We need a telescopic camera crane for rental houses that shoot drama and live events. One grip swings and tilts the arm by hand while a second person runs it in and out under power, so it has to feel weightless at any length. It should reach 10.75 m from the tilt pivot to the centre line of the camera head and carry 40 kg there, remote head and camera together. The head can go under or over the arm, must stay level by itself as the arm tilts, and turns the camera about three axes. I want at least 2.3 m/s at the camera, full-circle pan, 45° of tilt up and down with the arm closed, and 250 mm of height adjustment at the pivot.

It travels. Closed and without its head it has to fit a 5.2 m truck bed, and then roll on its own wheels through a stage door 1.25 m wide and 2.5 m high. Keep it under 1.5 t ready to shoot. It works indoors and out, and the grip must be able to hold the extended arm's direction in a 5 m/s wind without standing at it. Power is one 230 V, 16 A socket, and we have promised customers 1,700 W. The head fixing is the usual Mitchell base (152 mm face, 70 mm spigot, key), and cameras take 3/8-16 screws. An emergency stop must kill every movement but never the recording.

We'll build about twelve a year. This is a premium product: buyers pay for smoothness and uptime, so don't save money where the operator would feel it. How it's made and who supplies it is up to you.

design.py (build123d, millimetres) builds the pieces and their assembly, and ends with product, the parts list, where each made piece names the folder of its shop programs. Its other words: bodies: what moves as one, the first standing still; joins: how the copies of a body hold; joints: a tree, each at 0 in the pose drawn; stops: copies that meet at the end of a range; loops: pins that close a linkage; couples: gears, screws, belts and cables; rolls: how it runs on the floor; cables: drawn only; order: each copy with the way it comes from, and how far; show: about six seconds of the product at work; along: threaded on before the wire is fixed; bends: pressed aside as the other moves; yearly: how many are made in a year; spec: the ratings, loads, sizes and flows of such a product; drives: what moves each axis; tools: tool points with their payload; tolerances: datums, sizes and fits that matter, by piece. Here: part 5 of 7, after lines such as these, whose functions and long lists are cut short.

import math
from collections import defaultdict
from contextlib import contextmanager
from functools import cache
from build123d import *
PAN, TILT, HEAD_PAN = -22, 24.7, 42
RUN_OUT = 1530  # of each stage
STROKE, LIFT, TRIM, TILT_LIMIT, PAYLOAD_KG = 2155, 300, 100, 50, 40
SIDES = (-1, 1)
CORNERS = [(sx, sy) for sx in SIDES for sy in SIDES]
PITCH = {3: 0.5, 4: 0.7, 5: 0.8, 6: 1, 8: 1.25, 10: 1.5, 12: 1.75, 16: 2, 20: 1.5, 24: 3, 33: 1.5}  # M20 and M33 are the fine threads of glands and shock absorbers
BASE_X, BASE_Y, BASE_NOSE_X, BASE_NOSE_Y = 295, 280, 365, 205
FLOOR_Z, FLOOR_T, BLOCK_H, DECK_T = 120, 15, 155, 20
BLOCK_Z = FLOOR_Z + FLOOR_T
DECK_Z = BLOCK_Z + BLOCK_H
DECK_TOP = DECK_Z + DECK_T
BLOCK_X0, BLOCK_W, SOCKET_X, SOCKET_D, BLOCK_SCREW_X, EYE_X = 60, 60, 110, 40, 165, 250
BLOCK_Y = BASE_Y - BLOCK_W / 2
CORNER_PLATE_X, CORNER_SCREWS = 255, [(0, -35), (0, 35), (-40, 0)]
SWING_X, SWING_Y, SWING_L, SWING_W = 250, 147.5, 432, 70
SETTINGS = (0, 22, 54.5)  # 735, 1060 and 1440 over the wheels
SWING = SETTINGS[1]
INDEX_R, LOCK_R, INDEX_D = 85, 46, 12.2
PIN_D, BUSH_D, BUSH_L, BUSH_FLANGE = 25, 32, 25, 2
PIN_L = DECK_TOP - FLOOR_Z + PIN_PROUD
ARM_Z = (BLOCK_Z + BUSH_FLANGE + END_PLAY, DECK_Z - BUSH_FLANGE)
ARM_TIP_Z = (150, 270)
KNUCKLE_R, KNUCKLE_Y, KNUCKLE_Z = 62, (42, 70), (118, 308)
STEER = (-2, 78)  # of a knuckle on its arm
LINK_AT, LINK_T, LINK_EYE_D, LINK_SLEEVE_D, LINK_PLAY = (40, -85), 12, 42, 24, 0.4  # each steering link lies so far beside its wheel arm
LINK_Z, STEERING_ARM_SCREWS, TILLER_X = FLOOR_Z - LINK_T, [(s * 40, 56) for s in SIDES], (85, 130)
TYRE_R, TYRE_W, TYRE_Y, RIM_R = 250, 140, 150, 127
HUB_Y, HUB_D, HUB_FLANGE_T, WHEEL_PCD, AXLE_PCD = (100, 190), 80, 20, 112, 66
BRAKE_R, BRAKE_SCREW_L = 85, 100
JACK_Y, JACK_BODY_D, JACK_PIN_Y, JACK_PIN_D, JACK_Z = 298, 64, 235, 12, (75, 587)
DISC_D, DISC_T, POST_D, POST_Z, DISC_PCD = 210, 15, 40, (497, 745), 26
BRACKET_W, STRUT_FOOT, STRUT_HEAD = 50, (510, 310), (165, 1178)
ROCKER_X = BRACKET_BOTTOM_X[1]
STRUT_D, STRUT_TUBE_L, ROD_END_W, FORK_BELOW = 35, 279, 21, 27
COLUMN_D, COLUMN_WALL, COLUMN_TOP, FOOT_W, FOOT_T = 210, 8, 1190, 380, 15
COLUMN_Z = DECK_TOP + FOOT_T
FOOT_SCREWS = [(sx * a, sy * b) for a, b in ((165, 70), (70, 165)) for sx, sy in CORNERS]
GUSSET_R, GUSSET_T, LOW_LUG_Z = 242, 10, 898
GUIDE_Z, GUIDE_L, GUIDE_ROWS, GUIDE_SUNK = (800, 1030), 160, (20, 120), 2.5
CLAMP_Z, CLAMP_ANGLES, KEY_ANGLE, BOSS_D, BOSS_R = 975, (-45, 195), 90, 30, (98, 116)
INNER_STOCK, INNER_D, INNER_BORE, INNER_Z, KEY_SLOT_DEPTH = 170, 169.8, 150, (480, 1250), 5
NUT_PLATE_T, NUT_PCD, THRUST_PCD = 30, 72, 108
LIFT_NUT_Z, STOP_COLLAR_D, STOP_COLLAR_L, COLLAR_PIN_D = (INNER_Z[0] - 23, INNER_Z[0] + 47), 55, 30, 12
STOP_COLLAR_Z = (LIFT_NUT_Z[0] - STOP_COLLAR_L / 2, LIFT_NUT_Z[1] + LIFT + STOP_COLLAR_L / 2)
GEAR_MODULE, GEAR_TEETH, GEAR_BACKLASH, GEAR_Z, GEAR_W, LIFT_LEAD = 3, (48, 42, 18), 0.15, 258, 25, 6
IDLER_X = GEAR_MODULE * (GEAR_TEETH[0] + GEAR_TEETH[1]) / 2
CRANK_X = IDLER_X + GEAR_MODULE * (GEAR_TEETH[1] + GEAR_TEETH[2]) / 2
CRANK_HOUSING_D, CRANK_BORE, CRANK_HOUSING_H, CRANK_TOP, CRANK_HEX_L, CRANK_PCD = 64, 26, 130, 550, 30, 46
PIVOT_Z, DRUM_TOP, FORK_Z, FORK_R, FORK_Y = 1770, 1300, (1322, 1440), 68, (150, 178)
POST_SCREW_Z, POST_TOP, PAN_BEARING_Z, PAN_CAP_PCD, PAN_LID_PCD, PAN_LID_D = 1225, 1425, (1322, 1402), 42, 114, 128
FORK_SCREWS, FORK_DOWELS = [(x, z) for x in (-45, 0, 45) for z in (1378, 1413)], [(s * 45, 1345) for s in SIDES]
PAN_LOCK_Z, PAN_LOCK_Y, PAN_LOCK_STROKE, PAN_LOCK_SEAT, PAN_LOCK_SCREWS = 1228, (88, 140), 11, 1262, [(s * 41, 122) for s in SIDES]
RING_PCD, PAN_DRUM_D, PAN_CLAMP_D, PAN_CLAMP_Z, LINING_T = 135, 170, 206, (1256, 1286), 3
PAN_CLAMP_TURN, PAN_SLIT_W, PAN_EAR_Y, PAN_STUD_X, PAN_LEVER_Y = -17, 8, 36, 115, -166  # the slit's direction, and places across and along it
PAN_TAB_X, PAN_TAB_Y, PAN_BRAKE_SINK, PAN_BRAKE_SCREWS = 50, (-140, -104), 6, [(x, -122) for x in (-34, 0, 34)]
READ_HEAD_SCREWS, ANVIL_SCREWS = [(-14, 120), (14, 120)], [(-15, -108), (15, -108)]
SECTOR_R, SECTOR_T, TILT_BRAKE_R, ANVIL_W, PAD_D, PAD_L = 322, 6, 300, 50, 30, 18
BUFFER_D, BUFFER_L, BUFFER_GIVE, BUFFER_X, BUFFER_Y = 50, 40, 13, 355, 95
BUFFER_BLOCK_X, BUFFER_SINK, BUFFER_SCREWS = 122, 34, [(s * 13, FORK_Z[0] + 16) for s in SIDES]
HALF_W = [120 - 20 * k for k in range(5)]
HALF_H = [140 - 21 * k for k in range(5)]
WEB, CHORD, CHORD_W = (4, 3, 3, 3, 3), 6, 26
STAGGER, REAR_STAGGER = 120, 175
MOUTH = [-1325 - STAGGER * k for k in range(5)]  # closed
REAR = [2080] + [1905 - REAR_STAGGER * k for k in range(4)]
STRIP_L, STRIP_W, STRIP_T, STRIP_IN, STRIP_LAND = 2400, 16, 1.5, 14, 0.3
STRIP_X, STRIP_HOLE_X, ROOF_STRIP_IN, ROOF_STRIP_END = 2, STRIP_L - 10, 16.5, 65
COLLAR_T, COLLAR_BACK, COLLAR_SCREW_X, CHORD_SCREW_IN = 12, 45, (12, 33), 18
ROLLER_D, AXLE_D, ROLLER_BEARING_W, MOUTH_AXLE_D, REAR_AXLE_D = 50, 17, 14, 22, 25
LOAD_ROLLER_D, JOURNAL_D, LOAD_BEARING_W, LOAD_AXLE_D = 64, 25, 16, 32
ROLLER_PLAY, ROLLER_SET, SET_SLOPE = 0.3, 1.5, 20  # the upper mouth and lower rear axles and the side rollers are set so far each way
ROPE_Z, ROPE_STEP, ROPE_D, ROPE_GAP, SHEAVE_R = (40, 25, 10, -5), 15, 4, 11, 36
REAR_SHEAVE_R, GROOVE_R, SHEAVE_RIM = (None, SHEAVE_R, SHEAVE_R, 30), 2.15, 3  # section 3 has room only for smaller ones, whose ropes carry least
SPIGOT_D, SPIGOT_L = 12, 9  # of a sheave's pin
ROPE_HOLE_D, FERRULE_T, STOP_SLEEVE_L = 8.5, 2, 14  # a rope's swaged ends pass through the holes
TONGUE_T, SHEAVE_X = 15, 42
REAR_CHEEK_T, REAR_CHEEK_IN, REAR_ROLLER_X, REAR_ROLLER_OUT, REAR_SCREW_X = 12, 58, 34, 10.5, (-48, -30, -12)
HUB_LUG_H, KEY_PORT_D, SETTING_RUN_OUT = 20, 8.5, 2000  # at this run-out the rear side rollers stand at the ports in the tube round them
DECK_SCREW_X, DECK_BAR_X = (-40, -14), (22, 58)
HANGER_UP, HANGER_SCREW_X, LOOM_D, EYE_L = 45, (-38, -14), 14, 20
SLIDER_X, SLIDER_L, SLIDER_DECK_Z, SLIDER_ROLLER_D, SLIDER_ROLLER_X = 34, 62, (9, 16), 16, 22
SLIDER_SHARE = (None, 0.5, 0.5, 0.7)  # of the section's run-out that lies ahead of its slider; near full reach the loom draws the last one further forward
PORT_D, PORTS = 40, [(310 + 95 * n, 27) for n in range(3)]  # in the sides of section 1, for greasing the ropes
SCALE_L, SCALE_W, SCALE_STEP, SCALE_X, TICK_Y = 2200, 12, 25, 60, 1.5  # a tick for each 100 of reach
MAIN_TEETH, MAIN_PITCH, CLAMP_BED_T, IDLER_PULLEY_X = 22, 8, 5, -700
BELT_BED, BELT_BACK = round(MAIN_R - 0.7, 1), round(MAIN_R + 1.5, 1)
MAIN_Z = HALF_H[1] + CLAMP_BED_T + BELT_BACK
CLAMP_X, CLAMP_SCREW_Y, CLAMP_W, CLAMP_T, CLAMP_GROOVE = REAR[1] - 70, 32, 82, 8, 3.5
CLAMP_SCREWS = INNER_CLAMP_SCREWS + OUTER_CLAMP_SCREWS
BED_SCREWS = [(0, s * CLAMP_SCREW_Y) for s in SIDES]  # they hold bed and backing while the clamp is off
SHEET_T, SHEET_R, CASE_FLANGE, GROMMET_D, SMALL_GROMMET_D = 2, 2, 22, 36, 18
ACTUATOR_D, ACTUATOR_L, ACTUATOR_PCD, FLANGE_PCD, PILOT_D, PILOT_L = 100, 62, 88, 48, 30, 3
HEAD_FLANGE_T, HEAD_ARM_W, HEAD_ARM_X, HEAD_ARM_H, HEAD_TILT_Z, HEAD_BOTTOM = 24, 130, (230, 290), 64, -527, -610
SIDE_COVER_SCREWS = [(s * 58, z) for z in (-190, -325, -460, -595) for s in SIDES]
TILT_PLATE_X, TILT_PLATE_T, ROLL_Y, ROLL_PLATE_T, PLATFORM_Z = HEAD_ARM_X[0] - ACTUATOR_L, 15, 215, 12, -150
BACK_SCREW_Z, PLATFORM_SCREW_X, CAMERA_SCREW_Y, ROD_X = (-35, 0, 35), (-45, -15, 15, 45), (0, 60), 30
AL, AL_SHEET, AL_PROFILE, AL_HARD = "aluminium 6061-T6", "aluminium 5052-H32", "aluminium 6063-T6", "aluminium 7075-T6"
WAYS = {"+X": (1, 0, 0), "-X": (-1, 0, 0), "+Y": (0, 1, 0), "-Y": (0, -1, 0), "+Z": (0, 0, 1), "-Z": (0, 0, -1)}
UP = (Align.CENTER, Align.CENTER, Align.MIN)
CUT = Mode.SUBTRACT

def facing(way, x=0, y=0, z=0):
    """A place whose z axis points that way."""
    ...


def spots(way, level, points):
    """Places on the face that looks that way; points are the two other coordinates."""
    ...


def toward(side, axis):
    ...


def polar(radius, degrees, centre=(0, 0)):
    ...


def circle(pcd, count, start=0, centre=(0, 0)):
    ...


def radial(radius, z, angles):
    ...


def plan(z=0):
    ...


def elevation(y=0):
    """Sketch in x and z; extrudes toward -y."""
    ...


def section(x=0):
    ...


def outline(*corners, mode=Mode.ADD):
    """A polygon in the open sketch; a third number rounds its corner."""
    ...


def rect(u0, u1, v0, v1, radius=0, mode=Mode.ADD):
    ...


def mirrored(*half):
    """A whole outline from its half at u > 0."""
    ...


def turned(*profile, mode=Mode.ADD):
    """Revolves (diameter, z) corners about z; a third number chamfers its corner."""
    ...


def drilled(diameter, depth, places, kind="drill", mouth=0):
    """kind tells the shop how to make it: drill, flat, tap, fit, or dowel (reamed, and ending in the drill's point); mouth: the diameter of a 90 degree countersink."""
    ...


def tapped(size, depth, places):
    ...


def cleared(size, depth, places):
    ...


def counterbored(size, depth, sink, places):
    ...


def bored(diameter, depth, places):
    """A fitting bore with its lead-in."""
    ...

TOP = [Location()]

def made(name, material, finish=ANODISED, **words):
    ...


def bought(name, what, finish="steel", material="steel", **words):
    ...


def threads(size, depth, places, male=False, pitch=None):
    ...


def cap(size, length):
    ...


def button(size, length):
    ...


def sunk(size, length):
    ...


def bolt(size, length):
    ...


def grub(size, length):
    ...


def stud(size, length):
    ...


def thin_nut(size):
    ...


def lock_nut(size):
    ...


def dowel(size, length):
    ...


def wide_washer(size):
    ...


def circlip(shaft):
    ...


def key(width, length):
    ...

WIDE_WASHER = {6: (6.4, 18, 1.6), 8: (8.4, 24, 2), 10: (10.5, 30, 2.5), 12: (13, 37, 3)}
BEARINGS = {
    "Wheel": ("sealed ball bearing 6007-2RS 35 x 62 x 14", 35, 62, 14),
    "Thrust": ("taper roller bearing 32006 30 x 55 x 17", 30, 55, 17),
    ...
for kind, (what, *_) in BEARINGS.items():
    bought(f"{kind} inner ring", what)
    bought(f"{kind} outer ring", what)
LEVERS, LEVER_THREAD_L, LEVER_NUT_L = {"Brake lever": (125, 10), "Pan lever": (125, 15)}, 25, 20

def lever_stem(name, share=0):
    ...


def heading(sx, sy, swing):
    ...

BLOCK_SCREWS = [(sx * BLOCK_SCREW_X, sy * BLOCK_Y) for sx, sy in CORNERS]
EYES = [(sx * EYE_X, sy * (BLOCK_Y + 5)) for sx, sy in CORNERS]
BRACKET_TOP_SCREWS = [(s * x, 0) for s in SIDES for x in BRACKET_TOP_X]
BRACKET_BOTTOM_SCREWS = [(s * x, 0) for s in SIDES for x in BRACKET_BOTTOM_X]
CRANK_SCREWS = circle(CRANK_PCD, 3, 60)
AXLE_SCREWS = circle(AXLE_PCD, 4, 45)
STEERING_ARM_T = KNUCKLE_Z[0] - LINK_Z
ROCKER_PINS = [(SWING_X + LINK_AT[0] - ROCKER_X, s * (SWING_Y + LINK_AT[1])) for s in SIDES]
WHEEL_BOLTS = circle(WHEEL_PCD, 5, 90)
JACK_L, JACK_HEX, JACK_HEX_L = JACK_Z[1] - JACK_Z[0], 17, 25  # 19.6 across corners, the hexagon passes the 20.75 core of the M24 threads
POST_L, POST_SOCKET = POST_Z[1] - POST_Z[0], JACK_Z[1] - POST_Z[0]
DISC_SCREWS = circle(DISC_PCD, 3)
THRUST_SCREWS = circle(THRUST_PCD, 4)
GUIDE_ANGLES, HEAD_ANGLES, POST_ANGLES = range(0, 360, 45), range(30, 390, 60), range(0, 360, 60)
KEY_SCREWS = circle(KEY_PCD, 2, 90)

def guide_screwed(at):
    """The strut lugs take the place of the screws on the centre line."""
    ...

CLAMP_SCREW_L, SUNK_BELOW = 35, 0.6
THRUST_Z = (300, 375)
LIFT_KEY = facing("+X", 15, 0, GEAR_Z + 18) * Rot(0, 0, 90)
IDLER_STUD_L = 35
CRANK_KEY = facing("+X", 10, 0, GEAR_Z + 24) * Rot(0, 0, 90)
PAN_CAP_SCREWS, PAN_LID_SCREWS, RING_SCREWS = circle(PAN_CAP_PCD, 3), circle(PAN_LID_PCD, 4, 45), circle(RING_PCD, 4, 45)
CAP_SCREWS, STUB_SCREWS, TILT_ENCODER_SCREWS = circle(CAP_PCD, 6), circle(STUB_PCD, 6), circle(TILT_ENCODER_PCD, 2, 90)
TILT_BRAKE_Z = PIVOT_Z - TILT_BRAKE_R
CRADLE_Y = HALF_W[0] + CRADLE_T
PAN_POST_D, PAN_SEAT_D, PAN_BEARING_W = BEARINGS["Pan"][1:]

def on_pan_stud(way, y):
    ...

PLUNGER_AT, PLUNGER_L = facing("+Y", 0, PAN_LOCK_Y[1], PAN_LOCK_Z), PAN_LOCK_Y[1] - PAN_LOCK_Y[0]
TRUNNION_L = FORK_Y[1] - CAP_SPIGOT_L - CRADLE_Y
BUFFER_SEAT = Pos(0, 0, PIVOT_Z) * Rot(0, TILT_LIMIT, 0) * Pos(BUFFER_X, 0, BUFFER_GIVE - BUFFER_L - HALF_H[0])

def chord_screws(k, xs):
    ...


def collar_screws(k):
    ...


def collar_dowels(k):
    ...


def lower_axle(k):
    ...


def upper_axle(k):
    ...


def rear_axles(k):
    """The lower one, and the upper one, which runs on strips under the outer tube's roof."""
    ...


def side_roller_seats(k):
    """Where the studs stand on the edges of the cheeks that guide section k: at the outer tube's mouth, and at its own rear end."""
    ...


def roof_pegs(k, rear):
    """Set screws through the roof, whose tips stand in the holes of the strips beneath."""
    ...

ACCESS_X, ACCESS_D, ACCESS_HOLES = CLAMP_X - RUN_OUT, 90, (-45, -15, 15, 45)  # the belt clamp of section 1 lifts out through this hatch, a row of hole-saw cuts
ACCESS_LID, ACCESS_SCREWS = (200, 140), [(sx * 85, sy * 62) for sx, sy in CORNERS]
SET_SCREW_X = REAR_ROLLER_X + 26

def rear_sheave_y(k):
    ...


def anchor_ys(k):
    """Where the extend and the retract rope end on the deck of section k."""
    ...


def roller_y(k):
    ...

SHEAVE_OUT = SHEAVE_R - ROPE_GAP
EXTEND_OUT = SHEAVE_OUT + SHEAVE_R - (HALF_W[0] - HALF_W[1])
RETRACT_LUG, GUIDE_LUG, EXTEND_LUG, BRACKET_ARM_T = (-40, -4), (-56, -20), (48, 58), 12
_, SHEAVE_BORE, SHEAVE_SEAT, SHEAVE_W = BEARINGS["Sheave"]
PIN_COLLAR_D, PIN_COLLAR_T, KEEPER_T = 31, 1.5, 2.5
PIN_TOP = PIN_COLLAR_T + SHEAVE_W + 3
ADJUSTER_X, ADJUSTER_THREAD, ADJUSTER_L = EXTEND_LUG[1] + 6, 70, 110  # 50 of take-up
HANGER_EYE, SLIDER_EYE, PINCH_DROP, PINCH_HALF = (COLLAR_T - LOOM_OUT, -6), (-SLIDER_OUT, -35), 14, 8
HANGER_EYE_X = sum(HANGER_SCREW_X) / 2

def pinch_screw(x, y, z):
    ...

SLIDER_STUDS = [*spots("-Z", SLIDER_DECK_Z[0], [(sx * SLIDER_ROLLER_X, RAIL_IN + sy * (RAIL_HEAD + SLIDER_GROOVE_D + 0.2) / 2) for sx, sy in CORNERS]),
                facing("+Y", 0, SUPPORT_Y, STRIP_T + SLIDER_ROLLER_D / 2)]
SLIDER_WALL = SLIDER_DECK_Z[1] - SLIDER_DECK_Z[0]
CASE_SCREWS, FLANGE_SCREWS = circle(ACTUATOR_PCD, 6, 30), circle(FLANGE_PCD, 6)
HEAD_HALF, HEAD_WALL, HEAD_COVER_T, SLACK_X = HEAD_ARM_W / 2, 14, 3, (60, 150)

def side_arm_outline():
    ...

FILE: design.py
@made("Side arm cover", AL_SHEET)
def make_side_arm_cover():
    with BuildPart() as p:
        with BuildSketch(section(HEAD_ARM_X[1])):
            side_arm_outline()
        extrude(amount=-HEAD_COVER_T)
        cleared(4, HEAD_COVER_T, spots("+X", HEAD_ARM_X[1], SIDE_COVER_SCREWS))
    return p.part


BACK_SCREWS = [(TILT_PLATE_X - TILT_PLATE_T / 2, z) for z in BACK_SCREW_Z]
ROLL_FACE = ROLL_Y - ACTUATOR_L
PLATFORM_SCREWS = [(x, ROLL_FACE - ROLL_PLATE_T / 2) for x in PLATFORM_SCREW_X]


@made("Tilt bracket", AL_HARD)
def make_tilt_bracket():
    inner = TILT_PLATE_X - TILT_PLATE_T
    with BuildPart() as p:
        with BuildSketch(section(inner)):
            outline((-45, 100, 12), (-45, -200, 12), (45, -200, 12), (45, -50, 30), (ROLL_Y, -50), (ROLL_Y, 50), (45, 50, 20), (45, 100, 12))
            rect(-22, 22, -175, -60, 15, CUT)
            rect(65, 180, -24, 24, 15, CUT)
        extrude(amount=TILT_PLATE_T)
        bored(PILOT_D, TILT_PLATE_T, [facing("+X", TILT_PLATE_X)])
        counterbored(5, TILT_PLATE_T, 5, spots("-X", inner, FLANGE_SCREWS))
        tapped(6, 18, spots("+Y", ROLL_Y, BACK_SCREWS))
    return p.part


@made("Roll bracket", AL_HARD)
def make_roll_bracket():
    with BuildPart() as p:
        with BuildSketch(elevation(ROLL_Y)):
            outline((-52, -52, 50), (TILT_PLATE_X, -52, 2), (TILT_PLATE_X, 52, 2), (-52, 52, 50))
            rect(65, 135, -25, 25, 15, CUT)
        extrude(amount=-TILT_PLATE_T)
        bored(PILOT_D, TILT_PLATE_T, [facing("-Y", 0, ROLL_Y)])
        cleared(5, TILT_PLATE_T, spots("-Y", ROLL_Y, CASE_SCREWS))
        cleared(6, TILT_PLATE_T, spots("-Y", ROLL_Y, BACK_SCREWS))
    return p.part


@made("Roll plate", AL_HARD)
def make_roll_plate():
    with BuildPart() as p:
        with BuildSketch(elevation(ROLL_FACE)):
            outline(*mirrored((60, PLATFORM_Z), (60, PLATFORM_Z + 25, 20), (38, 38, 30)))
            rect(-25, 25, -115, -50, 15, CUT)
        extrude(amount=ROLL_PLATE_T)
        bored(PILOT_D, ROLL_PLATE_T, [facing("+Y", 0, ROLL_FACE)])
        counterbored(5, ROLL_PLATE_T, 5, spots("-Y", ROLL_FACE - ROLL_PLATE_T, FLANGE_SCREWS))
        tapped(6, 18, spots("-Z", PLATFORM_Z, PLATFORM_SCREWS))
    return p.part


@made("Camera platform", AL_HARD)
def make_camera_platform():
    with BuildPart() as p:
        with BuildSketch(plan(PLATFORM_Z)):
            rect(-60, 60, -120, ROLL_FACE, 6)
            with Locations((0, 15)):
                SlotCenterToCenter(170, 12, rotation=90, mode=CUT)  # the camera slides to balance
        extrude(amount=-12)
        cleared(6, 12, spots("+Z", PLATFORM_Z, PLATFORM_SCREWS))
    return p.part


CAMERA_SCREWS, INCH_38 = [(0, y) for y in CAMERA_SCREW_Y], 9.525  # 3/8-16


@bought("Camera", "cine camera with lens and rods, 24 V 90 W", "#202024 paint", "aluminium", grams=7500,
        threads=threads(INCH_38, 12, spots("-Z", PLATFORM_Z, CAMERA_SCREWS), pitch=25.4 / 16))
def make_camera():
    with BuildPart() as p:
        with BuildSketch(elevation(130)):
            rect(-80, 80, -105, 70, 16)
        extrude(amount=190)
        with BuildSketch(elevation(110)):
            rect(-48, 48, PLATFORM_Z, -105)
        extrude(amount=170)
        with BuildSketch(section()):
            outline((-70, 70), (-70, 135, 12), (90, 135, 12), (90, 70))
            rect(-45, 65, 70, 110, mode=CUT)
        extrude(amount=14, both=True)
        with Locations(facing("-Y", 0, -60)):
            Cylinder(42, 50, align=UP)
        with Locations(facing("-Y", 0, -100)):
            Cylinder(56, 110, align=UP)
        with Locations(*spots("-Y", -60, [(s * ROD_X, -130) for s in SIDES])):
            Cylinder(7.5, 230, align=UP)
        drilled(96, 12, [facing("-Y", 0, -210)])
        tapped(INCH_38, 12, spots("-Z", PLATFORM_Z, CAMERA_SCREWS))
    return p.part


@bought("Camera screw", "knurled camera screw 3/8-16 x 22", threads=threads(INCH_38, 22, TOP, male=True, pitch=25.4 / 16))
def make_camera_screw():
    with BuildPart() as p:
        turned((0, -22), (INCH_38, -22), (INCH_38, 0), (30, 0), (30, 14, 1), (0, 14))
    return p.part


# ---------------------------------------------------------------- Assembly
AT, BODIES = defaultdict(list), defaultdict(list)
JOINS, JOINTS, STOPS, CLOSURES, COUPLES, ORDER, LOOM_EYES = [], {}, [], [], [], [], []
HERE, ABOUT, OVER = Location(), Rot(0, 0, 180), Rot(180, 0, 0)


def numbers(vector):
    return [round(c, 6) for c in vector]


def latest(piece, back=0):
    return f"{piece}-{len(AT[piece]) - back}"

class Bench:
    """A frame in which pieces are fitted to one body, and the list that takes their steps."""

    def __init__(self, frame, body, steps):
        self.frame, self.body, self.steps = frame, body, steps

    def on(self, place=HERE, body=None):
        return Bench(self.frame * place, body or self.body, self.steps)

    def point(self, x=0, y=0, z=0):
        return numbers((self.frame * Pos(x, y, z)).position)

    def way(self, way):
        return numbers((self.frame * Pos(*WAYS.get(way, way))).position - self.frame.position)

    def lay(self, piece, place=HERE):
        AT[piece].append(self.frame * place)
        BODIES[self.body].append(latest(piece))
        return latest(piece)

    def step(self, copies, way=None, travel=0, **words):
        """way: a direction with its travel, or a list of moves from the place outward."""
        if isinstance(way, list):
            words["path"] = [self.way(move) for move in way]
        elif way:
            words.update({"from": self.way(way), "travel": travel})
        self.steps.append({"put": copies, **words})

    def put(self, piece, place=HERE, way=None, travel=0, **joins):
        """One piece from that way; joins are named as press=the other copy."""
        copy = self.lay(piece, place)
        self.step([copy], way, travel)
        for kind, others in joins.items():
            JOINS.extend([copy, other, kind] for other in ([others] if isinstance(others, str) else others))
        return copy

    def fit(self, piece, places, travel=None, **joins):
        """Each copy comes down its own z axis; a screw travels its length."""
        travel = travel or int(piece.rsplit("x", 1)[1]) + 2
        return [self.on(place).put(piece, HERE, "+Z", travel, **joins) for place in places]

    def retain(self, place, size, screw):
        """A large washer and its screw on the end of a shaft."""
        self.fit(wide_washer(size), [place], 5)
        self.fit(screw, [place * Pos(0, 0, WIDE_WASHER[size][2])])

    def pin(self, size, length, places, travel=None, **joins):
        """Dowels, driven in until their ends lie at these places."""
        return self.fit(dowel(size, length), [place * Pos(0, 0, -length) for place in places], travel, **joins)

    def pair(self, fixed, moving, body, way=None, travel=0, turn=HERE):
        """The two parts of a bought unit."""
        copies = [self.lay(fixed), self.on(turn, body).lay(moving)]
        self.step(copies, way, travel)
        return copies

    def bearing(self, kind, housing, inner_body, way, travel=40, join="press"):
        outer, inner = self.pair(f"{kind} outer ring", f"{kind} inner ring", inner_body, way, travel)
        JOINS.append([outer, housing, join])
        return inner

    def shaft_bearing(self, kind, shaft, outer_body, way, travel=40):
        """Pressed onto its shaft by the inner ring; its housing slides over it later."""
        _, inner = self.on(body=outer_body).pair(f"{kind} outer ring", f"{kind} inner ring", self.body, way, travel)
        seat([inner], shaft)

    def joint(self, name, kind, moves, axis="+Z", **words):
        JOINTS[name] = {"name": name, "type": kind, "on": self.body, "moves": moves, "at": self.point(), "axis": self.way(axis), **words}
        return self.on(body=moves)

    @contextmanager
    def aside(self, name, way, travel=0):
        """What is fitted inside is built first, and then goes in as one."""
        bench = Bench(self.frame, self.body, [])
        yield bench
        self.steps.append({"group": name, "steps": bench.steps})
        self.step([f"@{name}"], way, travel)


def stop(joint, at, first, second):
    STOPS.append({"joint": joint, "at": at, "between": [first, second]})


def couple(follows, drive, first, second, **words):
    COUPLES.append({"follows": follows, "drive": drive, "between": [first, second], **words})


def pulled(follows, drive, ratio):
    COUPLES.append({"follows": follows, "drive": drive, "ratio": ratio, "cable": True})


def seat(inner_rings, shaft):
    JOINS.extend([ring, shaft, "press"] for ring in inner_rings)


def corner_name(sx, sy):
    return f"{end_name(sx)} {side_name(sy)}"


def end_name(s):
    return "rear" if s > 0 else "front"


def side_name(s):
    return "far" if s > 0 else "near"


def fit_base(dolly):
    floor = dolly.put("Base floor", Pos(0, 0, FLOOR_Z))
    for sx, sy in CORNERS:
        turn = {(1, 1): HERE, (1, -1): OVER, (-1, 1): ABOUT * OVER, (-1, -1): ABOUT}[sx, sy]
        block, face = dolly.on(Pos(0, sy * BLOCK_Y, BLOCK_Z + BLOCK_H / 2) * turn), BLOCK_W / 2
        block.put("Side block", HERE, "+Y", 80)
        block.fit("Corner plate", [facing("+Y", CORNER_PLATE_X, face)], 10)
        block.fit(cap(10, 20), spots("+Y", face + 5, [(CORNER_PLATE_X + x, z) for x, z in CORNER_SCREWS]))
        dolly.fit("Socket lever", [facing(toward(sy, "Y"), sx * SOCKET_X, sy * BASE_Y, BLOCK_Z + BLOCK_H / 2) * Rot(0, 0, 90 * sy)], 20)
    for turn in (HERE, ABOUT):
        dolly.put("Strut bracket", turn, "+Z", 220)
    dolly.fit(cap(12, 40), spots("-Z", FLOOR_Z, BLOCK_SCREWS + EYES + [(x, y) for x, y in BRACKET_BOTTOM_SCREWS if abs(x) != ROCKER_X]))
    arms = [fit_wheel_arm(dolly, corner, floor) for corner in CORNERS]
    with dolly.aside("deck", "+Z", 200) as deck:
        deck.put("Base deck", Pos(0, 0, DECK_Z))
        fit_lift_crank(deck)
    dolly.fit(cap(12, 40), spots("+Z", DECK_TOP, BLOCK_SCREWS + BRACKET_TOP_SCREWS))
    dolly.fit("Eye bolt", spots("+Z", DECK_TOP, EYES), 42)
    limits = {}
    for corner, arm in zip(CORNERS, arms):
        name = corner_name(*corner)
        fit_pins(arm.on(body=dolly.body), DECK_TOP, "Index pin", INDEX_R, f"{name} swing", arm)
        limits[corner] = fit_wheel(arm, corner)
    for sx in SIDES:
        fit_steering(dolly, sx, limits)


def linked_turn(pivot, lever, end):
    """How far a lever turns about its pivot, for a steering link to reach from its tip to that end."""
    reach = end - pivot
    opening = math.acos((lever.length**2 + reach.length**2 - SWING_L**2) / (2 * lever.length * reach.length))
    turns = (math.degrees(math.atan2(reach.Y, reach.X) + s * opening - math.atan2(lever.Y, lever.X)) for s in SIDES)
    return min((math.remainder(turn, 360) for turn in turns), key=abs)


def outer_lock(inner):
    """The angle of the outer wheel that the links give for this one of the inner wheel."""
    kingpin, lever = Vector(polar(SWING_L, SWING, (SWING_X, SWING_Y))), Vector(LINK_AT)
    centre, pin = Vector(ROCKER_X, 0), Vector(ROCKER_PINS[1])
    rocker = linked_turn(centre, pin, kingpin + lever.rotate(Axis.Z, inner))
    return -linked_turn(kingpin, lever, centre + pin.rotate(Axis.Z, -rocker))


def fit_link_pivot(bench, length):
    """A bolt clamps the sleeve on which an eye turns."""
    bench.fit("Link sleeve", TOP, LINK_T + 3)
    bench.retain(Pos(0, 0, LINK_T + LINK_PLAY), 12, bolt(12, length))


def fit_steering(dolly, sx, limits):
    """A rocker and two links join the knuckles of one axle; the inner knuckle's stop ends the turn."""
    axle, inner = end_name(sx), SWING - STEER[0]
    centre = dolly.on(Pos(sx * ROCKER_X, 0, LINK_Z) * (HERE if sx > 0 else ABOUT))
    rocker = centre.joint(f"{axle} rocker", "hinge", f"{axle} rocker")
    rocker.put("Steering rocker", HERE, "-Z", 20)
    fit_link_pivot(centre.on(facing("-Z", 0, 0, LINK_T)), 55)
    freed = {f"{corner_name(sx, sy)} {joint}": at for sy in SIDES for joint, at in (("steering pin", 70), ("swing", 0))}  # the arms stay pinned
    for sy in SIDES:
        name, pin = corner_name(sx, sy), rocker.on(Pos(*ROCKER_PINS[sx == sy]) * Rot(0, 0, sx * sy * SWING))
        link = pin.joint(f"{name} link", "hinge", f"{name} link")
        link.put("Steering link", Pos(0, 0, -LINK_T - LINK_PLAY / 2), "-Z", 20)
        fit_link_pivot(pin.on(OVER), 25)
        fit_link_pivot(pin.on(Pos(SWING_L, 0, 0) * OVER, f"{name} knuckle"), 25)
        CLOSURES.append({"between": [link.body, f"{name} knuckle"], "at": pin.point(SWING_L), "axis": pin.way("+Z")})
        ends = [-inner, round(outer_lock(inner), 2)]
        JOINTS[f"{name} steering"].update(range=ends, after=freed)
        JOINTS[f"{name} swing"]["after"].update({f"{name} steering pin": 70, rocker.body: 0})
        for end, side in zip(ends, (sy, -sy)):
            stop(f"{name} steering", end, *limits[sx, side])


def fit_pins(bench, top, lock, lock_x, joint, arm):
    """A pivot pin, and the drop pin that locks the joint."""
    bench.fit("Pivot pin", [Pos(0, 0, top)], PIN_L + 5)
    bench.retain(facing("-Z", 0, 0, top - PIN_L), 10, cap(10, 20))
    name = f"{joint} pin"
    pin = bench.on(Pos(lock_x, 0, top)).joint(name, "slide", name, range=[0, 70], comes_out=True).put(lock, HERE, "+Z", 70)
    JOINTS[joint].update(after={name: 70}, holds_by=[pin, arm.bar])


def fit_wheel_arm(dolly, corner, floor):
    (sx, sy), name = corner, corner_name(*corner)
    ends = [SETTINGS[0] - SWING, SETTINGS[2] - SWING]
    at = dolly.on(Pos(sx * SWING_X, sy * SWING_Y) * Rot(0, 0, heading(sx, sy, SWING)))
    arm = at.joint(f"{name} swing", "hinge", f"{name} arm", (0, 0, sx * sy), range=ends)
    with arm.aside(f"{name} arm", "+Z", 200) as b:
        bar = b.put("Wheel arm")
        for x, (low, high) in ((0, ARM_Z), (SWING_L, ARM_TIP_Z)):
            b.fit("Pivot bush", [facing("+Z", x, 0, high), facing("-Z", x, 0, low)], BUSH_L + 2, press=bar)
        screw, = b.fit(cap(10, 20), [facing("-Z", INDEX_R, 0, ARM_Z[0])])
    for end in ends:
        stop(f"{name} swing", end, screw, floor)
    arm.bar = bar
    return arm


def fit_wheel(arm, corner):
    (sx, sy), name = corner, corner_name(*corner)
    tip = arm.on(Pos(SWING_L, 0, 0))
    straight = Rot(0, 0, (0 if sy > 0 else 180) - heading(sx, sy, SWING))
    knuckle = tip.on(straight).joint(f"{name} steering", "hinge", f"{name} knuckle", (0, 0, -sx * sy))
    fork = knuckle.put("Knuckle", HERE, "+Y", 140)
    fit_pins(tip.on(body=knuckle.body), KNUCKLE_Z[1], "Steering pin", -LOCK_R, f"{name} steering", arm)
    screw, = tip.fit(cap(8, 20), [facing("-Z", -LOCK_R, 0, ARM_TIP_Z[0])], 55)
    knuckle.put("Steering arm", Pos(0, 0, LINK_Z + STEERING_ARM_T / 2) * (HERE if sx == sy else ABOUT * OVER), "-Z", 20)
    knuckle.fit(cap(10, 30), spots("-Z", LINK_Z, STEERING_ARM_SCREWS))

    axle = knuckle.on(facing("+Y", 0, 0, TYRE_R))
    stub = axle.put("Stub axle", HERE, "+Z", 25)
    axle.fit(cap(10, 30), spots("+Z", KNUCKLE_Y[1] + 12, AXLE_SCREWS))
    wheel = axle.joint(f"{name} wheel", "hinge", f"{name} wheel")
    with wheel.aside(f"{name} hub", "+Z", 180) as b:
        hub = b.put("Hub")
        seat([b.on(Pos(0, 0, z)).bearing("Wheel", hub, axle.body, way) for z, way in ((HUB_Y[0], "-Z"), (HUB_Y[1] - 14, "+Z"))], stub)
    axle.fit(circlip(35), [Pos(0, 0, HUB_Y[1])], 90)
    wheel.on(Pos(0, 0, TYRE_Y)).pair("Rim", "Tyre", wheel.body, "+Z", 200)
    wheel.fit(bolt(12, 25), spots("+Z", TYRE_Y + 5, WHEEL_BOLTS))
    brake = facing("-Y", 0, TYRE_Y - HUB_FLANGE_T - 0.5 - BRAKE_SCREW_L, TYRE_R + BRAKE_R)
    knuckle.fit("Wheel brake", [brake * (HERE if sx == sy else ABOUT)], BRAKE_SCREW_L + 5)

    body = axle.put("Jack body", HERE, "+Z", 75)
    axle.pin(JACK_PIN_D, 60, [facing("+X", 30, 0, JACK_PIN_Y)], 65, press=body)
    top, bottom = TYRE_R + JACK_BODY_D / 2, TYRE_R - JACK_BODY_D / 2
    turns = 360 * (POST_Z[0] - top if sx == sy else JACK_Z[1] - bottom) / PITCH[24]  # the foot meets the floor after 75 and then lifts the dolly
    jack = knuckle.on(Pos(0, JACK_Y, 0)).joint(f"{name} jack", "screw", f"{name} jack", "-Z", pitch=PITCH[24], range=[0, turns], comes_out=sx != sy)
    with jack.aside(f"{name} jack", "-Z", 380) as b:
        b.put("Jack spindle", Pos(0, 0, JACK_Z[0]))
        JOINTS[jack.body]["holds_by"] = [b.put("Jack lock nut", Pos(0, 0, bottom), "+Z", 450), body]
    if sx == sy:
        stop(jack.body, turns, jack.put("Jack post", Pos(0, 0, POST_Z[0]), "+Z", POST_SOCKET + 5), body)
        jack.fit(grub(8, 12), [facing("+Y", 0, JACK_HEX / 2 + 12, JACK_Z[1] - 12)])
        jack.put("Jack disc", Pos(0, 0, POST_Z[1]), "+Z", 20)
        jack.fit(sunk(6, 25), spots("+Z", POST_Z[1] + DISC_T, DISC_SCREWS))
    return screw, fork


LIFT_TURN = 360 * LIFT / LIFT_LEAD * GEAR_TEETH[0] / GEAR_TEETH[2]


def fit_lift_crank(deck):
    at = deck.on(Pos(CRANK_X, 0, 0))
    housing = at.put("Crank housing", Pos(0, 0, DECK_TOP), "+Z", 20)
    at.fit(sunk(6, 35), spots("-Z", DECK_Z, CRANK_SCREWS))
    at.fit("Gear bush", [Pos(0, 0, DECK_TOP + CRANK_HOUSING_H), facing("-Z", 0, 0, DECK_TOP)], 50, press=housing)
    crank = at.joint("lift crank", "hinge", "lift crank", "-Z", range=[0, LIFT_TURN])
    crank.put("Crank shaft", HERE, "+Z", 190)
    crank.put(key(6, 40), CRANK_KEY, [(3.6, 0, 0), (0, 0, -50)])
    pinion = crank.put("Lift pinion", Pos(0, 0, GEAR_Z), "-Z", 55)
    crank.retain(facing("-Z", 0, 0, GEAR_Z), 8, cap(8, 20))
    at = deck.on(Pos(IDLER_X, 0, 0))
    at.put("Idler spacer", Pos(0, 0, GEAR_Z + GEAR_W), "-Z", 40)
    with at.joint("lift idler", "hinge", "lift idler").aside("lift idler", "-Z", 40) as b:
        idler = b.put("Lift idler", Pos(0, 0, GEAR_Z) * Rot(0, 0, 180 / GEAR_TEETH[1]))
        b.fit("Gear bush", [facing("-Z", 0, 0, GEAR_Z)], BUSH_L + 2, press=idler)
    at.fit("Idler stud", [facing("-Z", 0, 0, DECK_Z - IDLER_STUD_L)], 58)
    couple("lift idler", "lift crank", idler, pinion, ratio=GEAR_TEETH[2] / GEAR_TEETH[1])


def fit_column(dolly):
    r = COLUMN_D / 2
    with dolly.aside("column", "+Z", 70) as b:
        foot = b.put("Column foot", Pos(0, 0, DECK_TOP))
        tube = b.put("Outer column", HERE, "+Z", 20, weld=foot)
        for angle in range(45, 360, 90):
            b.put("Gusset", Pos(0, 0, COLUMN_Z) * Rot(0, 0, angle), "+Z", 900, weld=[foot, tube])
        for side in (b, b.on(ABOUT)):
            side.put("Strut lug", Pos(0, 0, STRUT_HEAD[1]), "+X", 30, weld=tube)
            side.put("Strap lug", Pos(0, 0, LOW_LUG_Z), "+X", 30, weld=tube)
        b.fit("Column boss", radial(BOSS_R[1], CLAMP_Z, CLAMP_ANGLES), 20, weld=tube)
        boss = b.on(*radial(BOSS_R[1], CLAMP_Z, [KEY_ANGLE]))
        boss.fit("Key boss", TOP, 20, weld=tube)
        with b.aside("thrust housing", "+Z", 900) as h:
            housing = h.put("Thrust housing")
            rings = [h.on(Pos(0, 0, THRUST_Z[0])).bearing("Pivot", housing, "lift screw", "-Z")]
            h.on(body="lift screw").put("Screw spacer", Pos(0, 0, THRUST_Z[0] + BEARINGS["Pivot"][3]), "+Z", 65)
            rings.append(h.on(Pos(0, 0, THRUST_Z[1] - BEARINGS["Thrust"][3])).bearing("Thrust", housing, "lift screw", "+Z"))
        b.fit(cap(8, 30), spots("-Z", DECK_TOP, THRUST_SCREWS))
        for z in GUIDE_Z:
            b.put("Guide bush", Pos(0, 0, z), "+Z", COLUMN_TOP - z + 5)
            b.fit(sunk(5, 16), [at for row in GUIDE_ROWS for at in radial(r - GUIDE_SUNK, z + row, GUIDE_ANGLES) if guide_screwed(at)], 22)
        screw = b.joint("lift screw", "hinge", "lift screw", "-Z")
        inner = b.joint("lift", "slide", "column", range=[0, LIFT])
        with inner.aside("inner column", "+Z", 940) as c:
            c.put("Nut plate", Pos(0, 0, INNER_Z[0]))
            nut, spindle = c.lay("Lift nut", Pos(0, 0, INNER_Z[0] - 8)), c.on(body=screw.body).lay("Lift screw")
            c.step([nut, spindle], "-Z", 420)
            c.fit(cap(8, 30), spots("-Z", LIFT_NUT_Z[0], circle(NUT_PCD, 4)))
            for end, z, way in zip((0, LIFT), STOP_COLLAR_Z, ("-Z", "+Z")):
                at = c.on(Pos(0, 0, z), screw.body)
                collar = at.put("Stop collar", HERE, way, 210)
                at.pin(COLLAR_PIN_D, 60, [facing("+Y", 0, 30)], 65, press=collar)
                stop("lift", end, nut, collar)
            c.put("Inner column", HERE, "+Z", 410)
            c.fit(sunk(8, 25), radial(INNER_D / 2 - SUNK_BELOW, INNER_Z[0] + NUT_PLATE_T / 2, HEAD_ANGLES))
        seat(rings, spindle)
        screw.fit(key(8, 28), [LIFT_KEY], 6)
        wheel = screw.put("Lift wheel", Pos(0, 0, GEAR_Z), "-Z", 50)
        screw.retain(facing("-Z", 0, 0, GEAR_Z), 12, bolt(12, 25))
        boss.fit("Key pin", TOP, 38)
        boss.fit(cap(6, 20), spots("+Z", 6, KEY_SCREWS))
        b.fit("Column clamp", radial(INNER_D / 2 + CLAMP_SCREW_L, CLAMP_Z, CLAMP_ANGLES), 38)  # they press the play out of the bushes once the height is set
    dolly.fit(cap(12, 40), spots("+Z", COLUMN_Z, FOOT_SCREWS))
    JOINTS["lift"]["holds_by"] = [spindle, nut]
    couple("lift screw", "lift idler", wheel, "Lift idler-1", ratio=GEAR_TEETH[1] / GEAR_TEETH[0])
    couple("lift", "lift screw", nut, spindle, ratio=LIFT_LEAD / 360, unit=True)

    run = Vector(STRUT_HEAD) - Vector(STRUT_FOOT)
    lean, first = math.degrees(math.atan2(run.X, run.Y)), (run.length - 3 * STRUT_TUBE_L) / 2
    for name, side in (("rear", dolly), ("front", dolly.on(ABOUT))):
        with side.on(Pos(STRUT_FOOT[0], 0, STRUT_FOOT[1]) * Rot(0, lean, 0)).aside(f"{name} strut", "+X", 90) as b:
            b.put("Strut bar", Pos(0, 0, first))
            for z in (first + STRUT_TUBE_L, first + 2 * STRUT_TUBE_L):
                b.fit(stud(16, 60), [Pos(0, 0, z + 30)])
                b.put("Strut bar", Pos(0, 0, z), "+Z", 35)
            for end in (b, b.on(Pos(0, 0, run.length) * OVER)):
                end.put(thin_nut(16), Pos(0, 0, first - 8), "-Z", 10)
                end.put("Rod end", HERE, "-Z", 30)
        side.fit(cap(16, 50), spots("-Y", -BRACKET_W / 2, [STRUT_FOOT, STRUT_HEAD]))
    return dolly.on(body="column")


def fit_lever(bench, joint, piece, engaged, against):
    """A tension lever; a sixth of a turn frees the joint."""
    name = f"{joint} brake"
    handle = bench.on(ABOUT).joint(name, "screw", name, pitch=PITCH[12], range=[0, round(360 * (engaged + 1) / PITCH[12])], comes_out=True)
    JOINTS[name]["holds_by"] = [handle.put(piece, HERE, "+Z", LEVER_THREAD_L + 2), against]
    handle.fit("Lever ball", [lever_stem(piece, 1)], 15)


def fit_pan_brake(fork):
    engaged = LEVER_NUT_L - 4
    fork.put("Pan brake block", HERE, "-Y", 50)
    fork.fit(cap(10, 80), spots("-Z", PAN_CLAMP_Z[0] + PAN_BRAKE_SINK, PAN_BRAKE_SCREWS), 88)
    fork.fit(stud(12, 220), [on_pan_stud("-Y", PAN_LEVER_Y - engaged)], 2 * PAN_EAR_Y + 5)
    tube, = fork.fit("Lever tube", [on_pan_stud("-Y", -PAN_EAR_Y)], 150)
    fit_lever(fork.on(on_pan_stud("-Y", PAN_LEVER_Y)), "pan", "Pan lever", engaged, tube)


def fit_tilt_buffers(fork):
    for turn in (ABOUT, HERE):
        for sy in SIDES:
            end = fork.on(turn * Pos(0, sy * BUFFER_Y, 0))
            end.put("Buffer block", HERE, "+X", 20)
            end.fit(cap(10, 40), spots("+X", BUFFER_BLOCK_X - BUFFER_SINK, BUFFER_SCREWS), 78)
            end.fit("Tilt buffer", [BUFFER_SEAT], 22)


def fit_pan_lock(fork):
    with fork.aside("pan lock", "+Y", 60) as b:
        b.put("Pan lock block")
        b.on(PLUNGER_AT).joint("pan lock", "slide", "pan lock", "-Z", range=[0, PAN_LOCK_STROKE], after={"pan": -PAN})
        body, pin = b.on(PLUNGER_AT).pair("Plunger body", "Plunger pin", "pan lock", "+Z", PLUNGER_L + 5)
    fork.fit(cap(10, 80), spots("-Z", PAN_LOCK_SEAT, PAN_LOCK_SCREWS))
    JOINTS["pan lock"]["holds_by"] = [pin, body]
    for end in (0, PAN_LOCK_STROKE):
        stop("pan lock", end, pin, body)


def fit_fulcrum(column):
    post = column.put("Pan post", HERE, "+Z", 50)
    column.fit(sunk(8, 25), radial(INNER_D / 2 - SUNK_BELOW, POST_SCREW_Z, POST_ANGLES))
    fork, (z0, z1) = column.on(Rot(0, 0, PAN)).joint("pan", "hinge", "fork"), FORK_Z
    with fork.aside("pan clamp", "+Z", 180) as b:
        lining = b.put("Pan lining", HERE, "+Z", 35, glue=b.put("Pan clamp"))
    column.put("Pan scale", Pos(0, 0, DRUM_TOP), "+Z", 130)
    column.fit(sunk(5, 16), spots("+Z", DRUM_TOP + 8, RING_SCREWS))
    with fork.aside("fork base", "+Z", 110) as b:
        base = b.put("Fork base")
        seat([b.on(Pos(0, 0, PAN_BEARING_Z[0])).bearing("Pan", base, column.body, "-Z")], post)
        b.on(body=column.body).put("Pan spacer", Pos(0, 0, PAN_BEARING_Z[0] + PAN_BEARING_W), "+Z", 100)
        b.on(Pos(0, 0, PAN_BEARING_Z[1])).bearing("Pan", base, column.body, "+Z")
        b.put("Pan read head", Pos(0, 0, z0), "-Z", 10)
        b.fit(cap(4, 30), spots("-Z", z0 - 24, READ_HEAD_SCREWS))
    column.put("Pan cap", Pos(0, 0, POST_TOP), "+Z", 20)
    column.fit(sunk(8, 25), spots("+Z", POST_TOP + 10, PAN_CAP_SCREWS))
    fork.put("Pan lid", Pos(0, 0, z1), "+Z", 10)
    fork.fit(button(4, 8), spots("+Z", z1 + 2, PAN_LID_SCREWS))
    fit_pan_brake(fork)
    fit_pan_lock(fork)
    fit_tilt_buffers(fork)
    JOINTS["pan"]["holds_by"] = [lining, post]
    fork.put("Anvil", HERE, "+Z", 20)
    fork.fit(cap(8, 50), spots("+Z", TILT_BRAKE_Z + 6, ANVIL_SCREWS), 66)
    fork.fit("Brake pad", [facing("-Y", 0, -CRADLE_Y, TILT_BRAKE_Z)], PAD_L + 2)
    return fork


def close_fork(fork, arm):
    for s, side in ((-1, fork), (1, fork.on(ABOUT))):
        with side.aside(f"{side_name(s)} fork plate", "-Y", 45) as b:
            b.put("Fork plate" if s > 0 else "Fork brake plate")
            if s < 0:
                pad, = b.fit("Brake pad", [facing("+Y", 0, -CRADLE_Y - SECTOR_T, TILT_BRAKE_Z)], PAD_L + 2)
        side.pin(10, 40, spots("-Y", -FORK_Y[1], FORK_DOWELS), press="Fork base-1")
        side.fit(cap(10, 40), spots("-Y", 10 - FORK_Y[1], FORK_SCREWS), 52)
        outside = side.on(facing("-Y", 0, -FORK_Y[1], PIVOT_Z))
        outside.put("Tilt cap", HERE, "+Z", 12)
        outside.fit(sunk(6, 20), spots("+Z", 6, CAP_SCREWS))
        if s > 0:
            arm.fit("Tilt magnet", [facing("+Y", 0, CRADLE_Y + TRUNNION_L)], 28)
        outside.put("Tilt encoder" if s > 0 else "Cap blank", Pos(0, 0, 6), "+Z", 10)
        outside.fit(button(4, 8), spots("+Z", 9, TILT_ENCODER_SCREWS))
    tip = CRADLE_Y + SECTOR_T + PAD_L
    fit_lever(fork.on(facing("-Y", 0, -tip - LEVER_THREAD_L, TILT_BRAKE_Z)), "tilt", "Brake lever", FORK_Y[1] - tip, pad)
    return pad


def fit_roller(bench, name):
    """A laminate roller bonded to its bearing, which slides on and is held by a circlip."""
    with bench.joint(name, "hinge", name).aside(name, "+Z", 45) as b:
        b.bearing("Roller", b.put("Small roller"), bench.body, "-Z", join="glue")
    bench.fit(circlip(AXLE_D), [Pos(0, 0, ROLLER_BEARING_W)], 35)


def fit_load_roller(bench, name, piece):
    with bench.joint(name, "hinge", name).aside(name, "+Z", 60) as b:
        b.bearing("Load", b.put(piece), bench.body, "-Z")


def fit_side_roller(bench, name):
    """Its stud is turned until the roller touches the tube, and locked by the nut."""
    bench.joint(name, "hinge", name)
    with bench.aside(name, "+Z", 14) as b:
        b.pair("Roller stud", "Side roller", name)
        b.put(thin_nut(8), Pos(-ROLLER_SET, 0, 0), "-Z", 14)


def fit_hub_roller(bench, name):
    """Deep inside its tube: turned from above and clamped from below, through the ports."""
    bench.joint(name, "hinge", name)
    bench.pair("Roller hub", "Side roller", name, "+Z", 14)
    bench.fit(cap(8, 30), [facing("-Z", -ROLLER_SET, 0, -HUB_LUG_H)])


def fit_rope_stop(bench, place, seat):
    bench.fit("Rope ferrule", [place], 10, press=seat)
    bench.fit("Rope stop", [place * Pos(0, 0, FERRULE_T)], 5)


def fit_sheave(bench, name, radius=SHEAVE_R):
    bench.fit("Sheave pin", TOP, SPIGOT_L + 3)
    bench.fit(sunk(8, 20), [facing("-Z", 0, 0, -TONGUE_T)])
    with bench.on(Pos(0, 0, PIN_COLLAR_T)).joint(name, "hinge", name).aside(name, "+Z", 20) as b:
        b.bearing("Sheave", b.put("Sheave" if radius == SHEAVE_R else "Small sheave"), bench.body, "+Z")
    bench.fit(circlip(SHEAVE_BORE), [Pos(0, 0, PIN_COLLAR_T + SHEAVE_W)], 10)
    bench.fit("Rope keeper", [Pos(radius - SHEAVE_R, 0, PIN_TOP)], 18)
    bench.fit(button(8, 12), [Pos(0, 0, PIN_TOP + KEEPER_T)])


COUNTED, LETTERED = (None, "one", "two", "three", "four"), "ABCD"

def fit_rear_end(tube, k):
    a, level, rear = HALF_W[k], ROPE_Z[k - 1], tube.on(Pos(REAR[k] - MOUTH[k], 0, 0))
    ((x, lower), (_, upper)), (xs, zs), y, clip = rear_axles(k), side_roller_seats(k)[1], a - CHORD - REAR_CHEEK_T / 2, a + REAR_ROLLER_OUT
    with rear.aside(f"rear end {k}", "+X", 65) as b:
        deck = b.put(f"Rear deck {COUNTED[k]}", Pos(0, 0, level))
        for s in SIDES:
            if k < 4:
                fit_sheave(b.on(facing("-Z", SHEAVE_X, s * rear_sheave_y(k), level - TONGUE_T / 2)), f"rear {k} {side_name(s)} sheave", REAR_SHEAVE_R[k])
            if k > 1:
                for way, face, anchor in zip(("+X", "-X"), DECK_BAR_X[::-1], anchor_ys(k)):
                    fit_rope_stop(b, facing(way, face, s * anchor, level), deck)
        for s in SIDES:
            b.put(f"Rear cheek {COUNTED[k]}", Pos(0, s * y, 0), toward(s, "Y"), 40)
            b.fit(button(5, 20), spots(toward(s, "Y"), s * (a - CHORD), [(u, level) for u in DECK_SCREW_X]))
            if s < 0:
                b.fit(f"Rear axle {COUNTED[k]}", [facing("+Y", x, 0, lower)], 40)
                b.fit(f"Top axle {COUNTED[k]}", [facing("+Y", x, 0, upper)], 40)
        for s in SIDES:
            out, name = toward(s, "Y"), side_name(s)
            b.fit(grub(6, 16), [facing("+X", SET_SCREW_X, s * y, lower)])
            fit_roller(b.on(facing(out, x, s * (clip - ROLLER_BEARING_W), lower)), f"rear {k} lower {name} roller")
            fit_load_roller(b.on(facing(out, x, s * (clip - LOAD_BEARING_W), upper)), f"rear {k} upper {name} roller", "Middle roller")
            b.fit(circlip(JOURNAL_D), [facing(out, x, s * clip, upper)], 10)
            (fit_hub_roller if k > 1 else fit_side_roller)(b.on(Pos(xs, s * y, zs)), f"rear {k} {name} side roller")
    for s in SIDES:
        rear.fit(sunk(6, 16), spots(toward(s, "Y"), s * a, chord_screws(k, REAR_SCREW_X)))


def fit_roof_strips(tube, k):
    """The upper rear rollers of the next section run on them."""
    b = HALF_H[k]
    for x, y in roof_pegs(k, REAR[k] - MOUTH[k]):
        tube.put("Running strip", Pos(x - STRIP_HOLE_X, y, b - CHORD) * OVER, "+X", STRIP_L + ROOF_STRIP_END + 5)
        tube.fit(grub(4, 5), [Pos(x, y, b - CHORD - STRIP_T + 5.1)], 10)


def fit_collar(tube, k):
    a, rope, (xl, zl), (xu, zu), (xs, zs) = HALF_W[k], ROPE_Z[k], lower_axle(k), upper_axle(k), side_roller_seats(k + 1)[0]
    with tube.aside(f"mouth {k} lower axle", "-Z", 110) as b:
        b.put(f"Load axle {LETTERED[k]}", facing("+Y", xl, 0, zl))
        for s in SIDES:
            end = b.on(facing(toward(s, "Y"), xl, s * (roller_y(k) - LOAD_BEARING_W / 2), zl))
            fit_load_roller(end, f"mouth {k} lower {side_name(s)} roller", "Middle roller" if k else "Large roller")
            end.fit("Axle sleeve", [Pos(0, 0, LOAD_BEARING_W)], 40)
    with tube.aside(f"mouth {k} upper axle", "+Z", 110) as b:
        b.put(f"Mouth axle {LETTERED[k]}", facing("+Y", xu, 0, zu))
        for s in SIDES:
            fit_roller(b.on(facing(toward(s, "Y"), xu, s * (roller_y(k) - ROLLER_BEARING_W / 2), zu)), f"mouth {k} upper {side_name(s)} roller")
    for s in SIDES:
        out, face, level, y, name = toward(s, "Y"), s * (a + COLLAR_T), rope - ROPE_STEP, s * (a + COLLAR_T / 2), f"mouth {k} {side_name(s)}"
        with tube.aside(f"{name} cheek", out, 30) as b:
            cheek = b.put(f"Collar cheek {LETTERED[k]}", Pos(0, y, 0))
            fit_side_roller(b.on(Pos(xs, y, zs)), f"{name} side roller")
        tube.pin(6, 16, spots(out, s * (a - CHORD + 16), collar_dowels(k)), 20, press=cheek)
        tube.fit(cap(6, 20), spots(out, face, collar_screws(k)))
        tube.retain(facing(out, xl, face, zl), 10, button(10, 20))
        tube.retain(facing(out, xu, face, zu), 8, button(8, 16))
        with tube.aside(f"{name} bracket", [(-25, 0, 0), (0, s * 70, 0)]) as b:
            bracket = b.on(Pos(0, s * a, level) * (HERE if s > 0 else OVER))
            seat = bracket.put("Sheave bracket")
            if k:
                fit_sheave(b.on(Pos(-SHEAVE_X, s * (a + SHEAVE_OUT), level + TONGUE_T / 2) * ABOUT), f"{name} sheave")
            if k < 3:
                fit_rope_stop(bracket, facing("-X", RETRACT_LUG[0], -ROPE_GAP), seat)
        tube.fit(sunk(6, 20), spots(out, s * (a + COLLAR_T + BRACKET_ARM_T), [(x, level) for x in COLLAR_SCREW_X]))
        if k < 3:
            y = s * (a + EXTEND_OUT)
            tube.put(thin_nut(8), facing("-X", EXTEND_LUG[0], y, level), out, 20)
            tube.fit("Rope adjuster", [facing("-X", ADJUSTER_X, y, level)], ADJUSTER_X - GUIDE_LUG[0] + 2)
            tube.fit(thin_nut(8), [facing("+X", EXTEND_LUG[1], y, level)], 12)
    fit_hanger(tube, -a - COLLAR_T, rope + HANGER_UP, pinched=k < 3)


def fit_pinch(bench, x, y, z):
    at = pinch_screw(x, y, z)
    bench.fit(button(4, 25), [at])
    bench.fit(lock_nut(4), [at * Pos(0, 0, -2 * PINCH_HALF) * OVER], 10)


def fit_hanger(tube, y, z, pinched=True):
    at = tube.on(Pos(0, y, z))
    with at.aside(f"hanger {len(AT['Loom hanger']) + 1}", "-Y", 10) as b:
        b.put("Loom hanger")
        if pinched:
            fit_pinch(b, HANGER_EYE_X, *HANGER_EYE)
    LOOM_EYES.append(at.on(Pos(HANGER_EYE_X, *HANGER_EYE)))
    at.fit(cap(5, 20), spots("-Y", -12, [(x, 11) for x in HANGER_SCREW_X]), 80)


def fit_clamp_bed(tube):
    at = tube.on(Pos(CLAMP_X - MOUTH[1], 0, HALF_H[1]))
    at.put("Clamp backing", Pos(0, 0, -WEB[1]), "+X", 140)
    at.put("Clamp bed", HERE, "+Z", 10)
    at.fit(sunk(5, 16), spots("+Z", CLAMP_BED_T, BED_SCREWS))


def fit_section_clamp(arm):
    """Goes in through the hatch, onto the belts, which already lie on the bed."""
    at = arm.on(Pos(ACCESS_X, 0, MAIN_Z - BELT_BED), "section 1")
    at.put("Section clamp", HERE, [(0, 0, 28), (0, 220, 0)])
    at.fit(sunk(6, 25), spots("+Z", CLAMP_T, CLAMP_SCREWS))
    lid = arm.on(Pos(ACCESS_X, 0, HALF_H[0]))
    lid.put("Access lid", HERE, [(0, 0, 14), (0, 260, 0)])
    lid.fit(button(4, 8), spots("+Z", SHEET_T, ACCESS_SCREWS))


TRAVEL = [-RUN_OUT, STROKE - RUN_OUT]
STAGES = ["telescope"] + [f"stage {k}" for k in (2, 3, 4)]


def fit_sections(arm):
    tubes = [arm.on(Pos(MOUTH[0], 0, 0))]
    fit_roof_strips(tubes[0], 0)
    for k in range(1, 5):
        tube = tubes[-1].on(Pos(-STAGGER - RUN_OUT, 0, 0)).joint(STAGES[k - 1], "slide", f"section {k}", "-X", range=TRAVEL)
        with tube.aside(f"section {k}", "-X", REAR[k] - MOUTH[k] - RUN_OUT) as b:
            shell = b.put(f"Section {COUNTED[k]}")
            for sy, sz in CORNERS:
                strip = b.on(facing(toward(sz, "Z"), STRIP_X, sy * roller_y(k - 1), sz * HALF_H[k]))
                strip.put("Running strip", HERE, "-X", STRIP_L + 5)
                strip.fit(button(4, 6), [Pos(STRIP_HOLE_X, 0, STRIP_T)])
            b.fit("Reach scale", [facing("-Y", SCALE_X, -HALF_W[k], CHORD_W + 6 - HALF_H[k])], 10, glue=shell)
            if k < 4:
                fit_roof_strips(b, k)
            if k == 1:
                fit_clamp_bed(b)
            fit_rear_end(b, k)
        fit_collar(tubes[-1], k - 1)
        if k < 4:
            name, share = f"slider {k}", SLIDER_SHARE[k]
            slider = tube.on(Pos(SLIDER_X + share * RUN_OUT, -HALF_W[k], HALF_H[k])).joint(name, "slide", name, "+X", range=[share * t for t in TRAVEL])
            with slider.aside(name, "-X", SLIDER_X + SLIDER_L + share * RUN_OUT) as b:
                b.put("Loom slider")
                fit_pinch(b, 0, *SLIDER_EYE)
                for n, place in enumerate(SLIDER_STUDS, 1):
                    wheel = b.on(place).joint(f"{name} roller {n}", "hinge", f"{name} roller {n}")
                    b.on(place).pair("Slider stud", "Slider roller", wheel.body, "+Z" if n < 5 else "+Y", 16)
                    b.fit(lock_nut(4), [place * Pos(0, 0, -SLIDER_WALL) * OVER], 9)
            pulled(name, STAGES[k - 1], share)  # the loom, clamped in its eye, draws it out and the collars push it back
            LOOM_EYES.append(slider.on(Pos(0, *SLIDER_EYE)))
        if k > 1:
            pulled(STAGES[k - 1], STAGES[k - 2], 1)
        tubes.append(tube)
    tubes[1].fit("Port plug", [at for s in SIDES for at in spots(toward(s, "Y"), s * HALF_W[1], PORTS)], 8, snap="Section one-1")
    return tubes


def staged(s, piece):
    return f"Wide {piece.lower()}" if s > 0 else piece
